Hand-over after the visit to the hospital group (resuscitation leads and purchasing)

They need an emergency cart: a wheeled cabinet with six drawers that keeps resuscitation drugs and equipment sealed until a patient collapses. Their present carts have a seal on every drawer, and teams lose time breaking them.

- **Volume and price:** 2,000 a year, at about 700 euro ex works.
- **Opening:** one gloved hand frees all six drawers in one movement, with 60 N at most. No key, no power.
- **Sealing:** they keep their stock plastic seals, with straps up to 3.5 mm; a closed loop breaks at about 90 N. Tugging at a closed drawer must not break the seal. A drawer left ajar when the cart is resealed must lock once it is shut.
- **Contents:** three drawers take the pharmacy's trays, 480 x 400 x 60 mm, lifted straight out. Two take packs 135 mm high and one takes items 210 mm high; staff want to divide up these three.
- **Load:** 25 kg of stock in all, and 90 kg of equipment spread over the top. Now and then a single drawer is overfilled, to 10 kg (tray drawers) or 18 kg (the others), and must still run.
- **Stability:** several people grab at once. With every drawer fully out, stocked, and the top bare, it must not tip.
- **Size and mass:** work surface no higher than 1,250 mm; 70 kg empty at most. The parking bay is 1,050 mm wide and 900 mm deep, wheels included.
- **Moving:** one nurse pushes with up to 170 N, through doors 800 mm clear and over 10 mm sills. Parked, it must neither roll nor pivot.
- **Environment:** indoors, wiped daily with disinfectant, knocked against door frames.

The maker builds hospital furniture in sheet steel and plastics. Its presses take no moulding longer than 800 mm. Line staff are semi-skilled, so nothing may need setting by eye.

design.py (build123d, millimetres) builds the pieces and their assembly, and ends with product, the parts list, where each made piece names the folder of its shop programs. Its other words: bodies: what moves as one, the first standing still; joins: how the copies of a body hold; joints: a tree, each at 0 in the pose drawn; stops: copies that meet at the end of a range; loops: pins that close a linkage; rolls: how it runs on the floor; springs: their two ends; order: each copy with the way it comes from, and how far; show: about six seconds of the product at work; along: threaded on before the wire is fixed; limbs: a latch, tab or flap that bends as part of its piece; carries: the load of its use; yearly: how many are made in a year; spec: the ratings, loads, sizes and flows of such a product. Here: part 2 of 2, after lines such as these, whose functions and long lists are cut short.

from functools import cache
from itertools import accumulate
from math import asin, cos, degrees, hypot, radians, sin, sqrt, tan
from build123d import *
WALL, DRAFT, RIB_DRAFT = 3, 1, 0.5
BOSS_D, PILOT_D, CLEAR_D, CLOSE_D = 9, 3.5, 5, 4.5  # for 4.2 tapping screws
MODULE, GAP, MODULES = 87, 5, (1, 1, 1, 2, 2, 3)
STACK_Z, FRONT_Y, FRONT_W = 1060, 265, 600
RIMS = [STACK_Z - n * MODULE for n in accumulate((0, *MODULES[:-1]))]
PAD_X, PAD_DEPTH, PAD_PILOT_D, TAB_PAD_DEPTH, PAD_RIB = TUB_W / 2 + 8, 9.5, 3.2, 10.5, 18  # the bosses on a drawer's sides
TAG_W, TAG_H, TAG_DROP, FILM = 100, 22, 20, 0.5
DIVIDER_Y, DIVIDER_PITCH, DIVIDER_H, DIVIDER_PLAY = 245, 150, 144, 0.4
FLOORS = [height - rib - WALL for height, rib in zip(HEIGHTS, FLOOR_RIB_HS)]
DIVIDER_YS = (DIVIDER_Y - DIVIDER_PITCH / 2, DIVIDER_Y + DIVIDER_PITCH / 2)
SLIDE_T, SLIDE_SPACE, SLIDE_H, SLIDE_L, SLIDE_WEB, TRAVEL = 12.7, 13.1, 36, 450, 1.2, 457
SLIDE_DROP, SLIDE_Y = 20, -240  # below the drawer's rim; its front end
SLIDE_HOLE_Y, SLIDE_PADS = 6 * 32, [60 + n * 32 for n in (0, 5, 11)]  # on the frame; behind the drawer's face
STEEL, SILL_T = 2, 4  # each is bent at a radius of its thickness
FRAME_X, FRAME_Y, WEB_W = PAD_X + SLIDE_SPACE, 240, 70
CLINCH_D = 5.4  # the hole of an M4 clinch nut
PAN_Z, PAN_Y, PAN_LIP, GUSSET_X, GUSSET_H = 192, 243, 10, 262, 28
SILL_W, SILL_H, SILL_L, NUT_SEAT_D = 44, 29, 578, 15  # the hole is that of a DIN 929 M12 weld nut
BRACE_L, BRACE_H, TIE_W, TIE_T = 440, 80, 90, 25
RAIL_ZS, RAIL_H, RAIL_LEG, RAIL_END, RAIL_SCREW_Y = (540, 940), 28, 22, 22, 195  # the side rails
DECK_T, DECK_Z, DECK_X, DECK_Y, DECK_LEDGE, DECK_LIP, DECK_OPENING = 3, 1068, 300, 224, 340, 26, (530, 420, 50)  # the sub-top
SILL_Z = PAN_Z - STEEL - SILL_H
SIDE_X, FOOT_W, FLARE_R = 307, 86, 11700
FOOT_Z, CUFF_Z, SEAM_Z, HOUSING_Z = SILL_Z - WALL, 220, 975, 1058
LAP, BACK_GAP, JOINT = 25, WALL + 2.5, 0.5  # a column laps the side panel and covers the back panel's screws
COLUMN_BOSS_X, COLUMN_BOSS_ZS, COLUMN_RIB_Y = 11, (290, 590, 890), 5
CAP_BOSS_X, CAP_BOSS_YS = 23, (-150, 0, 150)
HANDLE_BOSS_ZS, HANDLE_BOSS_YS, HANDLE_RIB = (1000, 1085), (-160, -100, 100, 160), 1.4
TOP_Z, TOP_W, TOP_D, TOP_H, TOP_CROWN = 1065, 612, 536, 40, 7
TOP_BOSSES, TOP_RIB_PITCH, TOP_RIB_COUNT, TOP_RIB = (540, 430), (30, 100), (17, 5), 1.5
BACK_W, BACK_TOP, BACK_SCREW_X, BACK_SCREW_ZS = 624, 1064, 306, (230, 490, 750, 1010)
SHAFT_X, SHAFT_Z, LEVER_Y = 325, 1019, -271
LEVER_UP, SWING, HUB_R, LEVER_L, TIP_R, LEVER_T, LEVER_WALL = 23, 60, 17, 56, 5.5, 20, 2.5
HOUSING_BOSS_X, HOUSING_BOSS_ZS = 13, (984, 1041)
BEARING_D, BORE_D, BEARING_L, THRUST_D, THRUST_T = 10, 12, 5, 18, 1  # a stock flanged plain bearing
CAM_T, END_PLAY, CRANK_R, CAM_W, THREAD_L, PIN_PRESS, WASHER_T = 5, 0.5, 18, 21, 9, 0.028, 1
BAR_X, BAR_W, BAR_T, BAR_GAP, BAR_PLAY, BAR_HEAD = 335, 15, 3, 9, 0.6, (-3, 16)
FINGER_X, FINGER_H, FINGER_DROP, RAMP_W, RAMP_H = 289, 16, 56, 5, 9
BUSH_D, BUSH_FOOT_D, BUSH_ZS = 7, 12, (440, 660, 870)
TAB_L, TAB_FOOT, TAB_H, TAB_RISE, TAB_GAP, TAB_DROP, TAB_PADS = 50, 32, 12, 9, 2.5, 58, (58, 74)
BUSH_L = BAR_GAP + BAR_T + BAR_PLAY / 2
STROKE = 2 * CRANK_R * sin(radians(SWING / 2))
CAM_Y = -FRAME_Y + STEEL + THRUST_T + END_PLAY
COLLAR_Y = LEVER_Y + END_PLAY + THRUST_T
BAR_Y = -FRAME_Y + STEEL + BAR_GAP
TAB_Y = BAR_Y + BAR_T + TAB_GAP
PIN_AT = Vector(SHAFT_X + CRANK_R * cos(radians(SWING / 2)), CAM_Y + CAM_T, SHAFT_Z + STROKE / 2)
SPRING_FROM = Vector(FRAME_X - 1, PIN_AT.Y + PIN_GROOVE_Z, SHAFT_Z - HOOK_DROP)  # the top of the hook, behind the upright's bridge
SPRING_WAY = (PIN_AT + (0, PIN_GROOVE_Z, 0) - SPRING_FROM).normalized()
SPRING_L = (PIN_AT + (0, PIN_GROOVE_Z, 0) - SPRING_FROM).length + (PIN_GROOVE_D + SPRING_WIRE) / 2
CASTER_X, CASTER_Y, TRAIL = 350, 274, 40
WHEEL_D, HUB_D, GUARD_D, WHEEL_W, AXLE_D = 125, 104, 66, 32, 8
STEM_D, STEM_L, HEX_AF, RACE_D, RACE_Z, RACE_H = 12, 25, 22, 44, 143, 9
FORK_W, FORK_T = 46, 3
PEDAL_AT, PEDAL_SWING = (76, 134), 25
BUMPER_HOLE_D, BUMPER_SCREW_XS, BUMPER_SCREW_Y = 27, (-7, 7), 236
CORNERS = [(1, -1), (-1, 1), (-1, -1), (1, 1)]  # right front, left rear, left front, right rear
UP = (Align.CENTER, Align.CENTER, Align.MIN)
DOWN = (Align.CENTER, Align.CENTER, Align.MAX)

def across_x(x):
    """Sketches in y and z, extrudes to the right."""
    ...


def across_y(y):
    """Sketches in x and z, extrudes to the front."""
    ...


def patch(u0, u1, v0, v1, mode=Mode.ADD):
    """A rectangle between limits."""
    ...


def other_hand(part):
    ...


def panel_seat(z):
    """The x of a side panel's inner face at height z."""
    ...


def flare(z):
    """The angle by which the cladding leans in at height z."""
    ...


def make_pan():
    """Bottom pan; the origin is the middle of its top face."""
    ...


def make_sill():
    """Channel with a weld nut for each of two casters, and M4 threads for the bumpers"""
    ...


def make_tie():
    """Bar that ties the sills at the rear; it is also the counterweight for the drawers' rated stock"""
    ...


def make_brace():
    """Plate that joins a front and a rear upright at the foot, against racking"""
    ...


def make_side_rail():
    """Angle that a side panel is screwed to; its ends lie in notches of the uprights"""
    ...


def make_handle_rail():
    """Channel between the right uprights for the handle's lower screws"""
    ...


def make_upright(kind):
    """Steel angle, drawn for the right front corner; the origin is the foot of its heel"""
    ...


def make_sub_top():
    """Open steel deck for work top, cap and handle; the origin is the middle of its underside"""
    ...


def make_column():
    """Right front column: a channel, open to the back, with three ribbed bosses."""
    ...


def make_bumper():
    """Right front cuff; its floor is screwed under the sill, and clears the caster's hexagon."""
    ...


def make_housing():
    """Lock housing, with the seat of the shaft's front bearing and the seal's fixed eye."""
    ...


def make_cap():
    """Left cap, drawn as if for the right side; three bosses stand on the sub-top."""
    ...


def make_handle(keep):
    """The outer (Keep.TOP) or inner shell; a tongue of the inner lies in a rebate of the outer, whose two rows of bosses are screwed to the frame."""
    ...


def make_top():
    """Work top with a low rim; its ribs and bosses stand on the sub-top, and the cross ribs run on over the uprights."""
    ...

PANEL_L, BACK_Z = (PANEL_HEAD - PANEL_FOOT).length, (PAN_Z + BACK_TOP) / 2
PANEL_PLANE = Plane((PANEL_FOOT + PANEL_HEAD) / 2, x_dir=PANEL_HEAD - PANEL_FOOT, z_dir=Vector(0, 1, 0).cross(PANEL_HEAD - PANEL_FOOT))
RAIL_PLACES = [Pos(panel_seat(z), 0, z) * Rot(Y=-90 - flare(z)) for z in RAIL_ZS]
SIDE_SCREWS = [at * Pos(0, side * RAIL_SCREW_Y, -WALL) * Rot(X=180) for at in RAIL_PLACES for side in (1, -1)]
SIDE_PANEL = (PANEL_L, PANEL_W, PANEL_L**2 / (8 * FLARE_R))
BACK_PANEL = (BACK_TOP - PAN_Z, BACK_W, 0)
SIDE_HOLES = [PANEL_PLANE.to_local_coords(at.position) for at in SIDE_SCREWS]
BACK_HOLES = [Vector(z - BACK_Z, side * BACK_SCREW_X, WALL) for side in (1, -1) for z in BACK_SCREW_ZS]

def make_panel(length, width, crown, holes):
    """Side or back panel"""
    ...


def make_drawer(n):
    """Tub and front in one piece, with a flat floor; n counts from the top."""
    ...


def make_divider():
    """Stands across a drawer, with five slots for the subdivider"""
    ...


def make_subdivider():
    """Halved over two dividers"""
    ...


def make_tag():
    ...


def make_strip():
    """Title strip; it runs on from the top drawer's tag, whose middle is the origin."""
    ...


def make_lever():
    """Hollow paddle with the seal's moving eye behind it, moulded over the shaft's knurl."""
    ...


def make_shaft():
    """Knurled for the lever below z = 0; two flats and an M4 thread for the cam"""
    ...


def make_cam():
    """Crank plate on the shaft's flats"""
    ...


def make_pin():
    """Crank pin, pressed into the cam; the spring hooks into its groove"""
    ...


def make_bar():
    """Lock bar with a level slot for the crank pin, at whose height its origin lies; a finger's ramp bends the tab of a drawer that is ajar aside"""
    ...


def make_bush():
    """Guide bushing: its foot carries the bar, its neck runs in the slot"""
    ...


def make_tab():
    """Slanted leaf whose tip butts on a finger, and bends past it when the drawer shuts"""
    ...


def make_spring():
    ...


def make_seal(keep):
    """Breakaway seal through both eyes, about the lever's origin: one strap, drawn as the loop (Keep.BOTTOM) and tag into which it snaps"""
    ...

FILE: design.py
def make_slide(member):
    """Member 0 (on the frame), 1 or 2 (on the drawer) of a ball slide, along y; balls and detent are left out"""
    t, pitch, play = SLIDE_WEB, (SLIDE_T - SLIDE_WEB) / 2, 0.05
    web, half, length = member * pitch, SLIDE_H / 2 - member * (t + play), SLIDE_L - member * t
    near, far = ((0, 9 + t + play), (t + play, 9), (pitch + t + play, SLIDE_T))[member]
    with BuildPart() as rail:
        with BuildSketch(Plane.XZ):
            patch(-web - t, -web, -half, half)
            patch(-far, -near, half - t, half)
            if member == 0:
                patch(-far, t - far, half - 2 * t, half)
            mirror(about=Plane.XZ)
        extrude(amount=-length)
        with BuildSketch(Plane.XY.offset(SLIDE_H / 6)):  # stops for the next member, and the lug that meets the last one's
            if member < 2:
                patch(-web - pitch - t, -web, length - t, length)
                patch(-web - 4, -web, 0, WALL)
            if member > 0:
                patch(-web - t, 3 - web, WALL + TRAVEL / 2, 2 * WALL + TRAVEL / 2)
        extrude(amount=SLIDE_H / 6)
        holes = [(y - SLIDE_Y, 0) for y in ([y - FRONT_Y for y in SLIDE_PADS] if member == 2 else (-SLIDE_HOLE_Y, SLIDE_HOLE_Y))]
        if member == 0:
            with BuildSketch(Plane.YZ):  # sprung tabs take up the side space
                with Locations(holes):
                    Circle(SLIDE_H / 6)
            extrude(amount=SLIDE_SPACE - SLIDE_T)
        with Locations(Plane.YZ), Locations(holes):  # the screws' heads pass through the middle member
            Hole(CLOSE_D if member == 1 else CLOSE_D / 2)
    return rail.part

def make_stem():
    """A caster's fixed part, with the hexagon by which it is screwed in; the origin is on the floor, under the swivel."""
    with BuildPart() as stem:
        with Locations((0, 0, RACE_Z)):
            Cylinder(RACE_D / 2, RACE_H, align=UP)
            fillet(stem.edges().filter_by(GeomType.CIRCLE), 2)
            Cylinder(STEM_D / 2, SILL_Z + STEM_L - RACE_Z, align=UP)
        with BuildSketch(Plane.XY.offset(RACE_Z)):
            RegularPolygon(HEX_AF / 2, 6, major_radius=False)
        extrude(amount=SILL_Z - RACE_Z)
    return stem.part


def make_fork(braked):
    """Pressed fork with ribbed legs and its axle, trailing toward +x."""
    axle, crown, half = (TRAIL, WHEEL_D / 2), RACE_Z - 0.1, FORK_W / 2
    heel = [(52, 118), (62, 124), (84, 126), (84, crown)] if braked else [(49, crown)]
    with BuildPart() as fork:
        with BuildSketch(Plane.XZ) as side:
            Polygon((-30, crown), (-30, 124), (TRAIL - 12, 51), (TRAIL + 12, 51), *heel, align=None)
            fillet(side.vertices().group_by(Axis.Y)[0], 8)
        extrude(amount=half, both=True)
        with BuildSketch():
            SlotCenterPoint((50, 0), (half - 30, 0), FORK_W - 0.2)
        extrude(amount=crown, mode=Mode.INTERSECT)
        with BuildSketch():
            SlotCenterPoint((50, 0), (half - 30, 0), FORK_W - 2 * FORK_T)
        extrude(amount=crown - FORK_T, mode=Mode.SUBTRACT)
        with BuildSketch(across_y(1 - half)):
            SlotCenterPoint((TRAIL - 5, 103), (TRAIL - 7, 128), 13)
        extrude(amount=3, taper=45)
        with Locations(across_y(1 - half)), Locations(axle):
            Cylinder(8, 5, align=UP)
        fillet(fork.faces().sort_by(Axis.Y)[0].edges(), 3)
        mirror(about=Plane.XZ)
        with Locations(Plane.XZ), Locations(axle):
            Cylinder(AXLE_D / 2, FORK_W)
        if braked:
            with Locations((PEDAL_AT[0], 0, crown)):
                Box(36, FORK_W - 2 * FORK_T, 3 * FORK_T, mode=Mode.SUBTRACT)
            with Locations(Plane.XZ), Locations(PEDAL_AT):
                Cylinder(2.5, FORK_W + 2)
    return fork.part


def make_wheel():
    """Hub with its thread guards, about z."""
    with BuildPart() as wheel:
        Cylinder(HUB_D / 2, WHEEL_W - 2)
        with BuildSketch(*(Plane.XY.offset(side * WHEEL_W / 2) for side in (1, -1))):
            Circle(GUARD_D / 2 + 1)
            Circle(GUARD_D / 2, mode=Mode.SUBTRACT)
        extrude(amount=WALL, both=True, mode=Mode.SUBTRACT)
        Cylinder(AXLE_D, FORK_W - 2 * FORK_T - 0.4)
        Hole(AXLE_D / 2 + 0.05)
    return wheel.part


def make_tyre():
    with BuildPart() as tyre:
        Cylinder(WHEEL_D / 2, WHEEL_W)
        fillet(tyre.edges().filter_by(GeomType.CIRCLE), 9)
        Hole(HUB_D / 2)
    return tyre.part


def make_pedal():
    """Brake pedal about its pivot, with its release tab and the shoe that comes down on the tread."""
    with BuildPart() as pedal:
        with BuildSketch(Plane.XZ) as side:
            SlotCenterPoint((18, 4), (26, 6), 16)
            SlotCenterPoint((6, 1.5), (0, 0), 10)
            SlotCenterPoint((-6, 6), (0, 0), 9)
            SlotCenterPoint((0.25, -7), (0, 0), 8)
            Circle(2.55, mode=Mode.SUBTRACT)
        extrude(amount=FORK_W / 2 - FORK_T - 0.3, both=True)
    return pedal.part


def make_screw(d, length, head_d, head_h):
    with BuildPart() as screw:
        Cylinder(head_d / 2, head_h, align=UP)
        fillet(screw.edges().sort_by(Axis.Z)[-1], 0.7 * head_h)
        Cylinder(d / 2, length, align=DOWN)
    return screw.part


def make_washer():
    with BuildPart() as washer:
        Cylinder(12 / 2, WASHER_T, align=UP)
        Hole(4.3 / 2)
    return washer.part


def make_clinch_nut():
    with BuildPart() as nut:
        Cylinder(7.9 / 2, 2, align=UP)
        Cylinder(CLINCH_D / 2, 0.9, align=DOWN)
        Hole(2)
    return nut.part


def make_weld_nut():
    with BuildPart() as nut:
        with BuildSketch():
            RegularPolygon(19 / 2, 6, major_radius=False)
        extrude(amount=10)
        Cylinder(NUT_SEAT_D / 2 - 0.1, 1.2, align=DOWN)
        Hole(STEM_D / 2)
    return nut.part


def make_bearing():
    """Its flange stands on z = 0; it is sold oversize, to be pressed in."""
    with BuildPart() as bearing:
        Cylinder(THRUST_D / 2, THRUST_T, align=UP)
        Cylinder(BORE_D / 2 + 0.04, BEARING_L - THRUST_T, align=DOWN)
        Hole(BEARING_D / 2)
    return bearing.part


# ---------------------------------------------------------------- Assembly


def facing(point, way):
    """Places a piece with its z along way; a screw's head looks that way."""
    return Plane(point, z_dir=way).location


def copies(name, numbers):
    return [f"{name}-{n}" for n in numbers]


if __name__ == "__main__":
    X, Y, Z = Vector(1, 0, 0), Vector(0, 1, 0), Vector(0, 0, 1)
    turned = Rot(Z=180)

    def right_hand(x, z):
        return [Pos(x, -FRAME_Y, z), turned * Pos(x, -FRAME_Y, z)]

    def left_hand(x, z):
        return right_hand(-x, z)

    front_upright, rear_upright = make_upright("front"), make_upright("rear")
    column, bumper, tag, tab, bush = make_column(), make_bumper(), make_tag(), make_tab(), make_bush()
    side_panel, side_rail, sides = make_panel(*SIDE_PANEL, SIDE_HOLES), make_side_rail(), (Location(), turned)
    side_screws = [side * at for side in sides for at in SIDE_SCREWS]
    back_place = Plane((0, FRAME_Y, BACK_Z), x_dir=Z, z_dir=Y).location
    hood = Pos(SIDE_X, 0, SEAM_Z)

    drawers = [Pos(0, -FRONT_Y, z) for z in RIMS]
    shallow, medium = make_drawer(0), make_drawer(3)
    on_face = Rot(X=DRAFT) * Pos(0, 0, -TAG_DROP) * Plane.XZ.location
    floors = [at * Pos(0, 0, -depth) for at, depth in zip(drawers[3:], FLOORS[3:])]
    divider, subdivider = make_divider(), make_subdivider()
    slides = [Rot(Y=turn) * Pos(PAD_X + SLIDE_T, SLIDE_Y, (z - SLIDE_DROP) * side) for z in RIMS for side, turn in ((1, 0), (-1, 180))]
    outer, middle, inner = map(make_slide, range(3))

    behind = Plane((0, 0, 0), x_dir=X, z_dir=Y).location
    crank = Pos(SHAFT_X, 0, SHAFT_Z) * Rot(Y=-SWING / 2)
    lever_at = Pos(SHAFT_X, LEVER_Y, SHAFT_Z) * Plane.XZ.location
    bush_spots = [Vector(BAR_X, STEEL - FRAME_Y, z) for z in BUSH_ZS]
    shaft_end = Vector(SHAFT_X, CAM_Y + CAM_T, SHAFT_Z)

    casters = [Pos(sx * CASTER_X, sy * CASTER_Y) for sx, sy in CORNERS]
    wheels = [at * Pos(TRAIL, 0, WHEEL_D / 2) * Plane.XZ.location for at in casters]
    stem, brake_fork, fork, wheel, tyre, pedal, nut = make_stem(), make_fork(True), make_fork(False), make_wheel(), make_tyre(), make_pedal(), make_weld_nut()

    m4_short, m4, m4_long = (make_screw(4, length, 7.6, 2.2) for length in (6, 8, 20))
    tab_screw, screw = (make_screw(4.2, length, 8, 3.5) for length in (13, 16))
    pad_screw, big_screw, washer = make_screw(4, 10, 7.6, 2.2), make_screw(5.5, 25, 10.4, 4.6), make_washer()
    column_screws = [facing((sx * (SIDE_X + COLUMN_BOSS_X), sy * (FRAME_Y - STEEL), z), -sy * Y) for sx, sy in CORNERS for z in COLUMN_BOSS_ZS]
    housing_screws = [facing((SIDE_X + HOUSING_BOSS_X, STEEL - FRAME_Y, z), Y) for z in HOUSING_BOSS_ZS]
    top_screws = [facing(at.position + Z * DECK_Z, -Z) for at in GridLocations(*TOP_BOSSES, 2, 2)]
    back_screws = [facing((side * BACK_SCREW_X, FRAME_Y + WALL, z), Y) for side in (1, -1) for z in BACK_SCREW_ZS]
    frame_screws = [facing((side * (PAD_X + SLIDE_T - SLIDE_WEB), y, z - SLIDE_DROP), -side * X) for z in RIMS for side in (1, -1) for y in (-SLIDE_HOLE_Y, SLIDE_HOLE_Y)]
    drawer_screws = [at * facing((side * (PAD_X + SLIDE_WEB), y, -SLIDE_DROP), side * X) for at in drawers for side in (1, -1) for y in SLIDE_PADS]
    handle_screws = [facing((x, y, z), -X) for x, z in zip((SIDE_X + WALL - STEEL, SIDE_X - DECK_T), HANDLE_BOSS_ZS) for y in HANDLE_BOSS_YS]
    bumper_screws = [facing((sx * CASTER_X + x, sy * BUMPER_SCREW_Y, FOOT_Z), -Z) for sx, sy in CORNERS for x in BUMPER_SCREW_XS]
    tabs = [Plane((PAD_X, TAB_Y, z - TAB_DROP), x_dir=Y, z_dir=X).location for z in RIMS]
    sill, left_column, left_bumper = make_sill(), other_hand(column), other_hand(bumper)
    brace, clinch_nut, bearing = make_brace(), make_clinch_nut(), make_bearing()
    brace_place = Plane.YZ.offset(FRAME_X + STEEL).location
    slide_nuts = [facing((sx * (FRAME_X + STEEL), sy * SLIDE_HOLE_Y, z - SLIDE_DROP), sx * X) for sx, sy in CORNERS for z in RIMS]

    assembly = Compound(children=[
        Pos(0, 0, PAN_Z) * make_pan(),  # Bottom pan-1
        *[Pos(side * CASTER_X, 0, SILL_Z) * sill for side in (1, -1)],  # Sill
        Pos(0, PAN_Y - 2 * STEEL - TIE_W / 2, PAN_Z - STEEL - TIE_T / 2) * make_tie(),  # Tie bar-1
        *[Pos(Z=PAN_Z) * side * brace_place * brace for side in sides],  # Brace
        *[side * at * side_rail for side in sides for at in RAIL_PLACES],  # Side rail
        Pos(SIDE_X + WALL, 0, HANDLE_BOSS_ZS[0]) * Rot(Y=-90) * make_handle_rail(),  # Handle rail-1
        right_hand(FRAME_X, PAN_Z)[0] * make_upright("lock"),  # Lock upright-1

        right_hand(FRAME_X, PAN_Z)[1] * rear_upright,  # Left rear upright-1
        left_hand(FRAME_X, PAN_Z)[0] * other_hand(front_upright),  # Left front upright-1
        left_hand(FRAME_X, PAN_Z)[1] * other_hand(rear_upright),  # Right rear upright-1
        Pos(0, 0, DECK_Z) * make_sub_top(),  # Sub-top-1
        *[at * column for at in right_hand(SIDE_X, CUFF_Z)],  # Right-hand column
        *[at * left_column for at in left_hand(SIDE_X, CUFF_Z)],  # Left-hand column
        *[at * bumper for at in right_hand(SIDE_X, FOOT_Z)],  # Right-hand bumper
        *[at * left_bumper for at in left_hand(SIDE_X, FOOT_Z)],  # Left-hand bumper
        *[side * PANEL_PLANE.location * side_panel for side in sides],  # Side panel
        back_place * make_panel(*BACK_PANEL, BACK_HOLES),  # Back panel-1
        turned * hood * make_cap(),  # Cap-1
        hood * make_handle(Keep.TOP),  # Handle outer shell-1
        hood * make_handle(Keep.BOTTOM),  # Handle inner shell-1
        Pos(0, 0, TOP_Z) * make_top(),  # Work top-1
        *[at * shallow for at in drawers[:3]],  # Shallow drawer
        *[at * medium for at in drawers[3:5]],  # Medium drawer
        drawers[5] * make_drawer(5),  # Deep drawer-1

        *[at * on_face * tag for at in drawers],  # Tag
        drawers[0] * on_face * make_strip(),  # Title strip-1
        *[at * across_y(y + WALL / 2).location * divider for at in floors for y in DIVIDER_YS],  # Divider
        *[at * Pos(0, DIVIDER_Y) * across_x(-WALL / 2).location * subdivider for at in floors],  # Subdivider
        *[at * outer for at in slides],  # Slide outer member
        *[at * middle for at in slides],  # Slide middle member
        *[at * inner for at in slides],  # Slide inner member
        *[at * tab for at in tabs],  # Lock tab
        right_hand(SIDE_X, SEAM_Z)[0] * make_housing(),  # Lock housing-1
        lever_at * make_lever(),  # Lever-1
        crank * Pos(Y=LEVER_Y) * behind * make_shaft(),  # Shaft-1
        crank * Pos(Y=CAM_Y) * behind * make_cam(),  # Cam-1
        facing(PIN_AT, Y) * make_pin(),  # Crank pin-1
        Pos(BAR_X, BAR_Y + BAR_T, PIN_AT.Z) * Plane.XZ.location * make_bar(),  # Lock bar-1
        *[facing(at, Y) * bush for at in bush_spots],  # Guide bushing
        *[facing((SHAFT_X, y, SHAFT_Z), way) * bearing for y, way in ((STEEL - FRAME_Y, Y), (COLLAR_Y, -Y))],  # Shaft bearing
        facing(SPRING_FROM, SPRING_WAY) * make_spring(),  # Spring-1
        lever_at * make_seal(Keep.BOTTOM),  # Seal loop-1
        lever_at * make_seal(Keep.TOP),  # Seal tag-1
        *[at * stem for at in casters],  # Caster stem
        *[at * brake_fork for at in casters[:2]],  # Brake fork
        *[at * fork for at in casters[2:]],  # Caster fork
        *[at * wheel for at in wheels],  # Wheel
        *[at * tyre for at in wheels],  # Tyre
        *[at * Pos(PEDAL_AT[0], 0, PEDAL_AT[1]) * pedal for at in casters[:2]],  # Brake pedal
        *[at * Pos(Z=SILL_Z + SILL_T) * nut for at in casters],  # Stem nut
        *[at * clinch_nut for at in slide_nuts],  # Slide nut
        *[facing(at.position - Y * (WALL + STEEL), -Y) * clinch_nut for at in back_screws],  # Back nut
        *[at * Pos(Z=-WALL - STEEL) * Rot(X=180) * clinch_nut for at in side_screws],  # Side nut
        *[facing(at - Y * STEEL, -Y) * clinch_nut for at in bush_spots],  # Bushing nut
        *[at * screw for at in column_screws + housing_screws + top_screws],  # Cladding screw
        *[facing((-SIDE_X - CAP_BOSS_X, y, DECK_Z), -Z) * big_screw for y in CAP_BOSS_YS],  # Cap screw
        *[at * big_screw for at in handle_screws],  # Handle screw
        *[at * m4 for at in back_screws],  # Back screw
        *[at * m4 for at in side_screws],  # Side screw
        *[at * m4 for at in bumper_screws],  # Bumper screw
        *[at * m4_short for at in frame_screws],  # Slide screw
        *[at * pad_screw for at in drawer_screws],  # Drawer screw
        *[at * Pos(TAB_PADS[0], 0, WALL) * tab_screw for at in tabs],  # Tab screw
        *[facing(at + Y * BUSH_L, Y) * washer for at in bush_spots],  # Wide washer
        *[facing(at + Y * (BUSH_L + WASHER_T), Y) * m4_long for at in bush_spots],  # Bushing screw
        facing(shaft_end, Y) * washer,  # Cam washer-1
        facing(shaft_end + Y * WASHER_T, Y) * m4,  # Cam screw-1
    ])

RED, CREAM, BLACK = "#c42f40 plastic", "#dcd9d6 plastic", "#17181d paint"
SLIDE = "three-member ball slide 12.7 x 36 x 450, travel 457, with hold-in detent and disconnect, 34 kg"
CASTER = "swivel caster 125 with M12 x 25 stem on a 22 hexagon, 100 kg, with or without total-lock brake"
MADE = {
    ("mild steel S235", BLACK): ["Bottom pan", "Tie bar", "Brace", "Lock upright", "Left rear upright", "Left front upright", "Right rear upright",
                                 "Sill", "Sub-top", "Side rail", "Handle rail"],
    ("ABS", RED): ["Right-hand column", "Left-hand column", "Cap", "Handle outer shell", "Handle inner shell"],
    ("ABS", CREAM): ["Side panel", "Back panel", "Work top", "Shallow drawer", "Medium drawer", "Deep drawer", "Divider"],
    ("PP", "#bdaaa9 plastic"): ["Right-hand bumper", "Left-hand bumper"],
    ("PC", "#c2283a plastic"): ["Tag", "Title strip"],
    ("acrylic", "clear"): ["Subdivider"],
    ("ABS", "#8f8683 plastic"): ["Lock housing"],
    ("PA6-GF30", "#31679e plastic"): ["Lever"],
    ("acetal (POM)", "white plastic"): ["Lock tab", "Guide bushing"],
    ("free-cutting steel 11SMnPb30", "zinc steel"): ["Shaft", "Crank pin"],
    ("structural steel S355", "zinc steel"): ["Cam", "Lock bar"],
    ("stainless steel 304", "stainless steel"): ["Spring"],
}
pieces = {name: {"folder": name.lower().replace(" ", "_").replace("-", "_"), "material": material, "finish": finish}
          for (material, finish), names in MADE.items() for name in names}
pieces |= {
    "Slide outer member": {"bought": SLIDE, "material": "steel", "finish": "zinc steel", "grams": 200},
    "Slide middle member": {"bought": SLIDE, "material": "steel", "finish": "zinc steel", "grams": 170},
    "Slide inner member": {"bought": SLIDE, "material": "steel", "finish": "zinc steel", "grams": 130},
    "Caster stem": {"bought": CASTER, "material": "steel", "finish": "zinc steel", "grams": 130,
                    "threads": [{"male": True, "d": STEM_D, "pitch": 1.75, "from": [0, 0, SILL_Z + STEM_L], "to": [0, 0, SILL_Z]}]},
    "Brake fork": {"bought": CASTER, "material": "steel", "finish": "chrome", "grams": 420},
    "Caster fork": {"bought": CASTER, "material": "steel", "finish": "chrome", "grams": 340},
    "Wheel": {"bought": CASTER, "material": "PP", "finish": "#5f7593 plastic", "grams": 190},
    "Tyre": {"bought": CASTER, "material": "TPU", "finish": "#444e5e plastic", "grams": 130},
    "Brake pedal": {"bought": CASTER, "material": "PA6", "finish": "#a8323f plastic", "grams": 25},
    **dict.fromkeys(("Seal loop", "Seal tag"), {"bought": "breakaway pull-tight seal, 90 N", "material": "PP", "finish": "#d8505a plastic", "flexible": True}),
    "Shaft bearing": {"bought": "flanged plain bearing 10 x 12 x 5, flange 18 x 1, dry-running", "material": "acetal (POM)", "finish": "grey plastic", "grams": 1},
    "Stem nut": {"bought": "weld nut DIN 929 M12", "material": "mild steel S235", "finish": BLACK, "grams": 16,
                 "threads": [{"male": False, "d": STEM_D, "pitch": 1.75, "from": [0, 0, 10], "to": [0, 0, -1.2]}]},
    **dict.fromkeys(("Slide nut", "Back nut", "Side nut", "Bushing nut"), {"bought": "CLINCH M4"}),
    "Cladding screw": {"bought": "TAPPING 4.2x16"},
    "Cap screw": {"bought": "TAPPING 5.5x25"},
    "Handle screw": {"bought": "TAPPING 5.5x25"},
    # Every machine screw and caster stem has a locking patch on its thread
    **dict.fromkeys(("Back screw", "Side screw", "Bumper screw", "Cam screw"), {"bought": "ISO7380 M4x8"}),
    "Slide screw": {"bought": "ISO7380 M4x6"},
    "Drawer screw": {"bought": "thread-forming screw for plastics 4 x 10, low head, flat tip", "material": "steel", "finish": "zinc steel", "grams": 1.2,
                     "threads": [{"male": True, "d": 4, "pitch": -1.5, "from": [0, 0, 0], "to": [0, 0, -10]}]},
    "Tab screw": {"bought": "TAPPING 4.2x13"},
    **dict.fromkeys(("Wide washer", "Cam washer"), {"bought": "wide washer DIN 9021, 4.3 x 12 x 1", "material": "steel", "finish": "zinc steel", "grams": 1}),
    "Bushing screw": {"bought": "ISO7380 M4x20"},
}

DRAWERS = copies("Shallow drawer", (1, 2, 3)) + copies("Medium drawer", (1, 2)) + ["Deep drawer-1"]
UPRIGHTS = ["Lock upright-1", "Left rear upright-1", "Left front upright-1", "Right rear upright-1"]
COLUMNS = copies("Right-hand column", (1, 2)) + copies("Left-hand column", (1, 2))
BUMPERS = copies("Right-hand bumper", (1, 2)) + copies("Left-hand bumper", (1, 2))
FORKS = copies("Brake fork", (1, 2)) + copies("Caster fork", (1, 2))
LEFT, RIGHT, FRONT, BACK, BELOW, ABOVE = [-1, 0, 0], [1, 0, 0], [0, -1, 0], [0, 1, 0], [0, 0, -1], [0, 0, 1]


def put(names, way, travel=40):
    return {"put": [names] if isinstance(names, str) else names, "from": way, "travel": travel}


def from_side(names, way, side):
    """Comes in through the open side of the frame, and is driven straight along y."""
    return {"put": names, "path": [[0, 80 * way, 0], [120 * side, 0, 0]]}


def runs(body, on, x, rim, after):
    """One of a slide's two stages. They run in either order, and a drawer rides on both middle members, not on the right one alone"""
    return {"name": body, "type": "slide", "on": on, "moves": body, "at": [x, 0, rim - SLIDE_DROP], "axis": FRONT,
            "range": [0, TRAVEL / 2], "after": {"lever": SWING} | after}


def pulled(*drawers):
    return {joint: travel / 2 for n, travel in drawers for joint in (f"rail {2 * n - 1}", f"rail {2 * n}", f"drawer {n}")}


bodies = {"frame": [], "lever": ["Lever-1", "Shaft-1", "Cam-1", "Crank pin-1", "Cam washer-1", "Cam screw-1", "Seal loop-1"], "bar": ["Lock bar-1"]}
joins = [  # the frame is MIG welded in stitches, but all along the uprights' tops
    *[[name, "Bottom pan-1", "weld"] for name in copies("Sill", (1, 2)) + UPRIGHTS],
    *[[name, "Sub-top-1", "weld"] for name in UPRIGHTS],
    *[["Tie bar-1", name, "weld"] for name in copies("Sill", (1, 2))],
    *[["Handle rail-1", name, "weld"] for name in UPRIGHTS[::3]],
    ["Handle inner shell-1", "Handle outer shell-1", "glue"],  # with ABS cement, all round the lap
    ["Shaft bearing-1", "Lock upright-1", "press"], ["Shaft bearing-2", "Lock housing-1", "press"],
    ["Lever-1", "Shaft-1", "overmould"], ["Crank pin-1", "Cam-1", "press"],
    ["Title strip-1", DRAWERS[0], "glue"],
]
joints = [  # the lever turns only by snapping the seal; the spring, past centre, holds it against either stop
    {"name": "lever", "type": "hinge", "on": "frame", "moves": "lever", "at": [SHAFT_X, LEVER_Y, SHAFT_Z], "axis": BACK, "range": [0, SWING],
     "holds_by": ["Spring-1", "Crank pin-1"]},
    {"name": "bar", "type": "slide", "on": "frame", "moves": "bar", "at": [BAR_X, BAR_Y, PIN_AT.Z], "axis": BELOW, "range": [0, STROKE]},
]
FLANGE_NUTS = [copies("Bushing nut", (1, 2, 3)), copies("Back nut", range(5, 9)), [], copies("Back nut", range(1, 5))]
limbs, sill_steps, upright_steps, rail_steps, caster_steps, column_steps, panel_steps, slide_steps, drawer_steps = ([] for _ in range(9))

for n, (sx, sy) in enumerate(CORNERS, 1):
    x, y, brake = sx * CASTER_X, sy * CASTER_Y, [f"Brake pedal-{n}"] * (n <= 2)
    bodies |= {f"fork {n}": [FORKS[n - 1]], f"wheel {n}": [f"Wheel-{n}", f"Tyre-{n}"]}
    joints += [{"name": f"swivel {n}", "type": "hinge", "on": "frame", "moves": f"fork {n}", "at": [x, y, RACE_Z], "axis": ABOVE},
               {"name": f"wheel {n}", "type": "hinge", "on": f"fork {n}", "moves": f"wheel {n}", "at": [x + TRAIL, y, WHEEL_D / 2], "axis": BACK}]
    if brake:  # trodden down, the pedal locks swivel and wheel inside the unit
        bodies[f"pedal {n}"] = brake
        joints.append({"name": f"brake {n}", "type": "hinge", "on": f"fork {n}", "moves": f"pedal {n}", "at": [x + PEDAL_AT[0], y, PEDAL_AT[1]],
                       "axis": BACK, "range": [0, PEDAL_SWING], "holds_by": [brake[0], FORKS[n - 1]]})
    upright, web_nuts, flange_nuts = UPRIGHTS[n - 1], copies("Slide nut", range(6 * n - 5, 6 * n + 1)), FLANGE_NUTS[n - 1]
    members = ["Brace-1", "Side rail-1", "Side rail-2"] if sx > 0 else ["Brace-2", "Side rail-3", "Side rail-4"]
    joins += [[copy, upright, "press"] for copy in web_nuts + flange_nuts] + [[member, upright, "weld"] for member in members]
    steps = [{"put": [upright]}, put(web_nuts, [sx, 0, 0])] + [put(flange_nuts, FRONT)] * bool(flange_nuts)
    upright_steps += [{"group": f"upright {n}", "steps": steps}, put(f"@upright {n}", ABOVE)]
    caster_steps.append(put([f"Caster stem-{n}", FORKS[n - 1], *bodies[f"wheel {n}"], *brake], BELOW))
    column_steps += [put(COLUMNS[n - 1], [0, sy, 0], 60), from_side(copies("Cladding screw", range(3 * n - 2, 3 * n + 1)), -sy, sx)]

for n, (sx, stem_nuts) in enumerate(((1, copies("Stem nut", (1, 4))), (-1, copies("Stem nut", (2, 3)))), 1):
    joins += [[copy, f"Sill-{n}", "weld"] for copy in stem_nuts]  # projection welded
    sill_steps += [{"group": f"sill {n}", "steps": [{"put": [f"Sill-{n}"]}, put(stem_nuts, ABOVE)]}, put(f"@sill {n}", BELOW)]
    # The panel slides down along the flare, behind the columns' edges
    centre = [sx * (panel_seat(FOOT_Z) - FLARE_R), 0, FOOT_Z]
    panel_steps.append(put(f"Side panel-{n}", ABOVE) | {"turn": {"at": centre, "axis": [0, -sx, 0], "angle": flare(DECK_Z + DECK_LIP)}})
    for k, z in enumerate(RAIL_ZS, 2 * n - 1):
        rail_nuts, out = copies("Side nut", (2 * k - 1, 2 * k)), Vector(sx, 0, tan(radians(flare(z)))).normalized()
        joins += [[copy, f"Side rail-{k}", "press"] for copy in rail_nuts]
        rail_steps += [{"group": f"side rail {k}", "steps": [{"put": [f"Side rail-{k}"]}, put(rail_nuts, list(-out))]}, put(f"@side rail {k}", list(out))]
        panel_steps.append(put(copies("Side screw", (2 * k - 1, 2 * k)), list(out)))

for n, (name, rim) in enumerate(zip(DRAWERS, RIMS), 1):
    pair, large = (2 * n - 1, 2 * n), n - MODULES.count(1)
    labels = [f"Tag-{n}"] + ["Title strip-1"] * (n == 1)
    steps = [{"put": [name]}, put(labels, FRONT), put(f"Lock tab-{n}", RIGHT), put(f"Tab screw-{n}", RIGHT)]
    for k, way, back in zip(pair, (RIGHT, LEFT), (LEFT, RIGHT)):
        slide_steps += [put([f"Slide outer member-{k}", f"Slide middle member-{k}"], back), put(copies("Slide screw", (2 * k - 1, 2 * k)), back)]
        bodies[f"rail {k}"] = [f"Slide middle member-{k}"]
        joints.append(runs(f"rail {k}", "frame", way[0] * FRAME_X, rim, {f"drawer {n}": TRAVEL / 2}))
        steps += [put(f"Slide inner member-{k}", way), put(copies("Drawer screw", range(3 * k - 2, 3 * k + 1)), way)]
    if large > 0:
        dividers = copies("Divider", (2 * large - 1, 2 * large))
        steps += [put(dividers, ABOVE, 260), put(f"Subdivider-{large}", ABOVE, 260)]
        joins += [[copy, name, "rests"] for copy in (*dividers, f"Subdivider-{large}")]
    joins.append([f"Tag-{n}", name, "glue"])
    bodies[f"drawer {n}"] = [copy for step in steps for copy in step["put"]]
    joints.append(runs(f"drawer {n}", f"rail {pair[0]}", FRAME_X, rim, {}))
    limbs.append({"name": f"tab {n}", "of": f"Lock tab-{n}", "box": [[-1, -TAB_H, -1], [TAB_L - 1, TAB_H, TAB_RISE + 2 * WALL]],
                  "at": [PAD_X + WALL / 2, TAB_Y + TAB_L, rim - TAB_DROP], "axis": BELOW, "range": [0, 6]})
    drawer_steps[:0] = [{"group": f"drawer {n}", "steps": steps}, put(f"@drawer {n}", FRONT, 520)]

order = [
    {"put": ["Bottom pan-1"]}, *sill_steps, put("Tie bar-1", BELOW), *upright_steps, put("Sub-top-1", ABOVE),
    put("Brace-1", RIGHT, 110), put("Brace-2", LEFT, 110), put("Handle rail-1", RIGHT, 80), *rail_steps,
    put("Back panel-1", BACK), put(copies("Back screw", range(1, 9)), BACK),
    put(BUMPERS, BELOW, 70), put(copies("Bumper screw", range(1, 9)), BELOW), *caster_steps,
    put("Shaft bearing-1", BACK, 10),
    {"group": "cam", "steps": [{"put": ["Cam-1"]}, put("Crank pin-1", BACK)]},
    {"group": "bar", "steps": [{"put": ["Lock bar-1"]}, put(copies("Guide bushing", (1, 2, 3)), FRONT), put("@cam", FRONT)]},
    {"put": ["@bar"], "path": [[0, 0.2, 0], [DECK_X + JOINT - FINGER_X, 0, 0], [0, 1.5, 0], [0, 0, 720]]},
    put(copies("Wide washer", (1, 2, 3)), BACK), from_side(copies("Bushing screw", (1, 2, 3)), 1, 1), *column_steps,
    put("Lock housing-1", FRONT, 60), put("Shaft bearing-2", FRONT), put(copies("Cladding screw", (13, 14)), BACK),
    {"group": "lever", "steps": [{"put": ["Shaft-1"]}, put("Lever-1", FRONT)]},  # the lever is moulded on, not pushed on
    put("@lever", FRONT, 60),
    put("Cam washer-1", BACK), put("Cam screw-1", BACK), put("Spring-1", BACK), *panel_steps,
    {"group": "handle", "steps": [{"put": ["Handle outer shell-1"]}, put("Handle inner shell-1", LEFT)]}, put("@handle", ABOVE, 130),
    put(copies("Handle screw", range(1, 9)), LEFT), put("Cap-1", ABOVE, 120), put(copies("Cap screw", (1, 2, 3)), BELOW),
    put("Work top-1", ABOVE), put(copies("Cladding screw", range(15, 19)), BELOW),
    *slide_steps, *drawer_steps, {"put": ["Seal loop-1", "Seal tag-1"], "in_place": "threaded"},
]

# The rated 136 kg. With the drawers' share of it the cart stands when all six are right out and the top is bare
RATED_N, STOCK_N = 1335, (35, 35, 35, 55, 55, 85)

product = {
    "name": "Six-drawer emergency cart", "yearly": 2000, "pieces": pieces, "bodies": bodies, "joins": joins, "joints": joints, "order": order,
    "loops": [{"between": ["bar", "lever"], "type": "slot", "at": [PIN_AT.X, BAR_Y + BAR_T / 2, PIN_AT.Z], "axis": BACK, "along": RIGHT}],
    "stops": [{"joint": "lever", "at": angle, "between": ["Lock bar-1", "Lock upright-1"]} for angle in (0, SWING)],
    "springs": [{"copy": "Spring-1", "from": ["frame", list(SPRING_FROM)], "to": ["lever", list(SPRING_FROM + SPRING_WAY * SPRING_L)]}],
    "limbs": limbs,
    "rolls": {"along": RIGHT, "wheels": [[f"wheel {n}", f"Tyre-{n}"] for n in range(1, 5)]},
    "carries": [{"on": ["Work top-1"], "newtons": RATED_N - sum(STOCK_N)}, *[{"on": [name], "newtons": n} for name, n in zip(DRAWERS, STOCK_N)]],
    "show": [
        {"move": {"roll": -250}, "seconds": 1.2},
        {"move": {"brake 1": PEDAL_SWING, "brake 2": PEDAL_SWING}, "seconds": 0.4},
        {"move": {"lever": SWING}, "seconds": 0.7},
        {"move": pulled((1, 130), (4, 290), (6, TRAVEL)), "seconds": 1.7},
        {"move": pulled((1, 0), (4, 0), (6, 0)), "seconds": 1.4},
        {"move": {"lever": 0}, "seconds": 0.6},
    ],
    "spec": {"size": [None, 610, 1195], "grams": 68200, "work": [{"drive": "lever", "by": "hand", "out": "bar", "travel": 18}],
             "loads": [{"joint": "lever", "newtons": 150}, {"on": "Handle outer shell-1", "newtons": 200, "way": LEFT, "at": [340, 0, 1175]},
                       # What one drawer bears alone
                       *[{"on": DRAWERS[n], "newtons": newtons, "way": BELOW} for n, newtons in ((0, 110), (3, 200), (5, 200))]]},
}
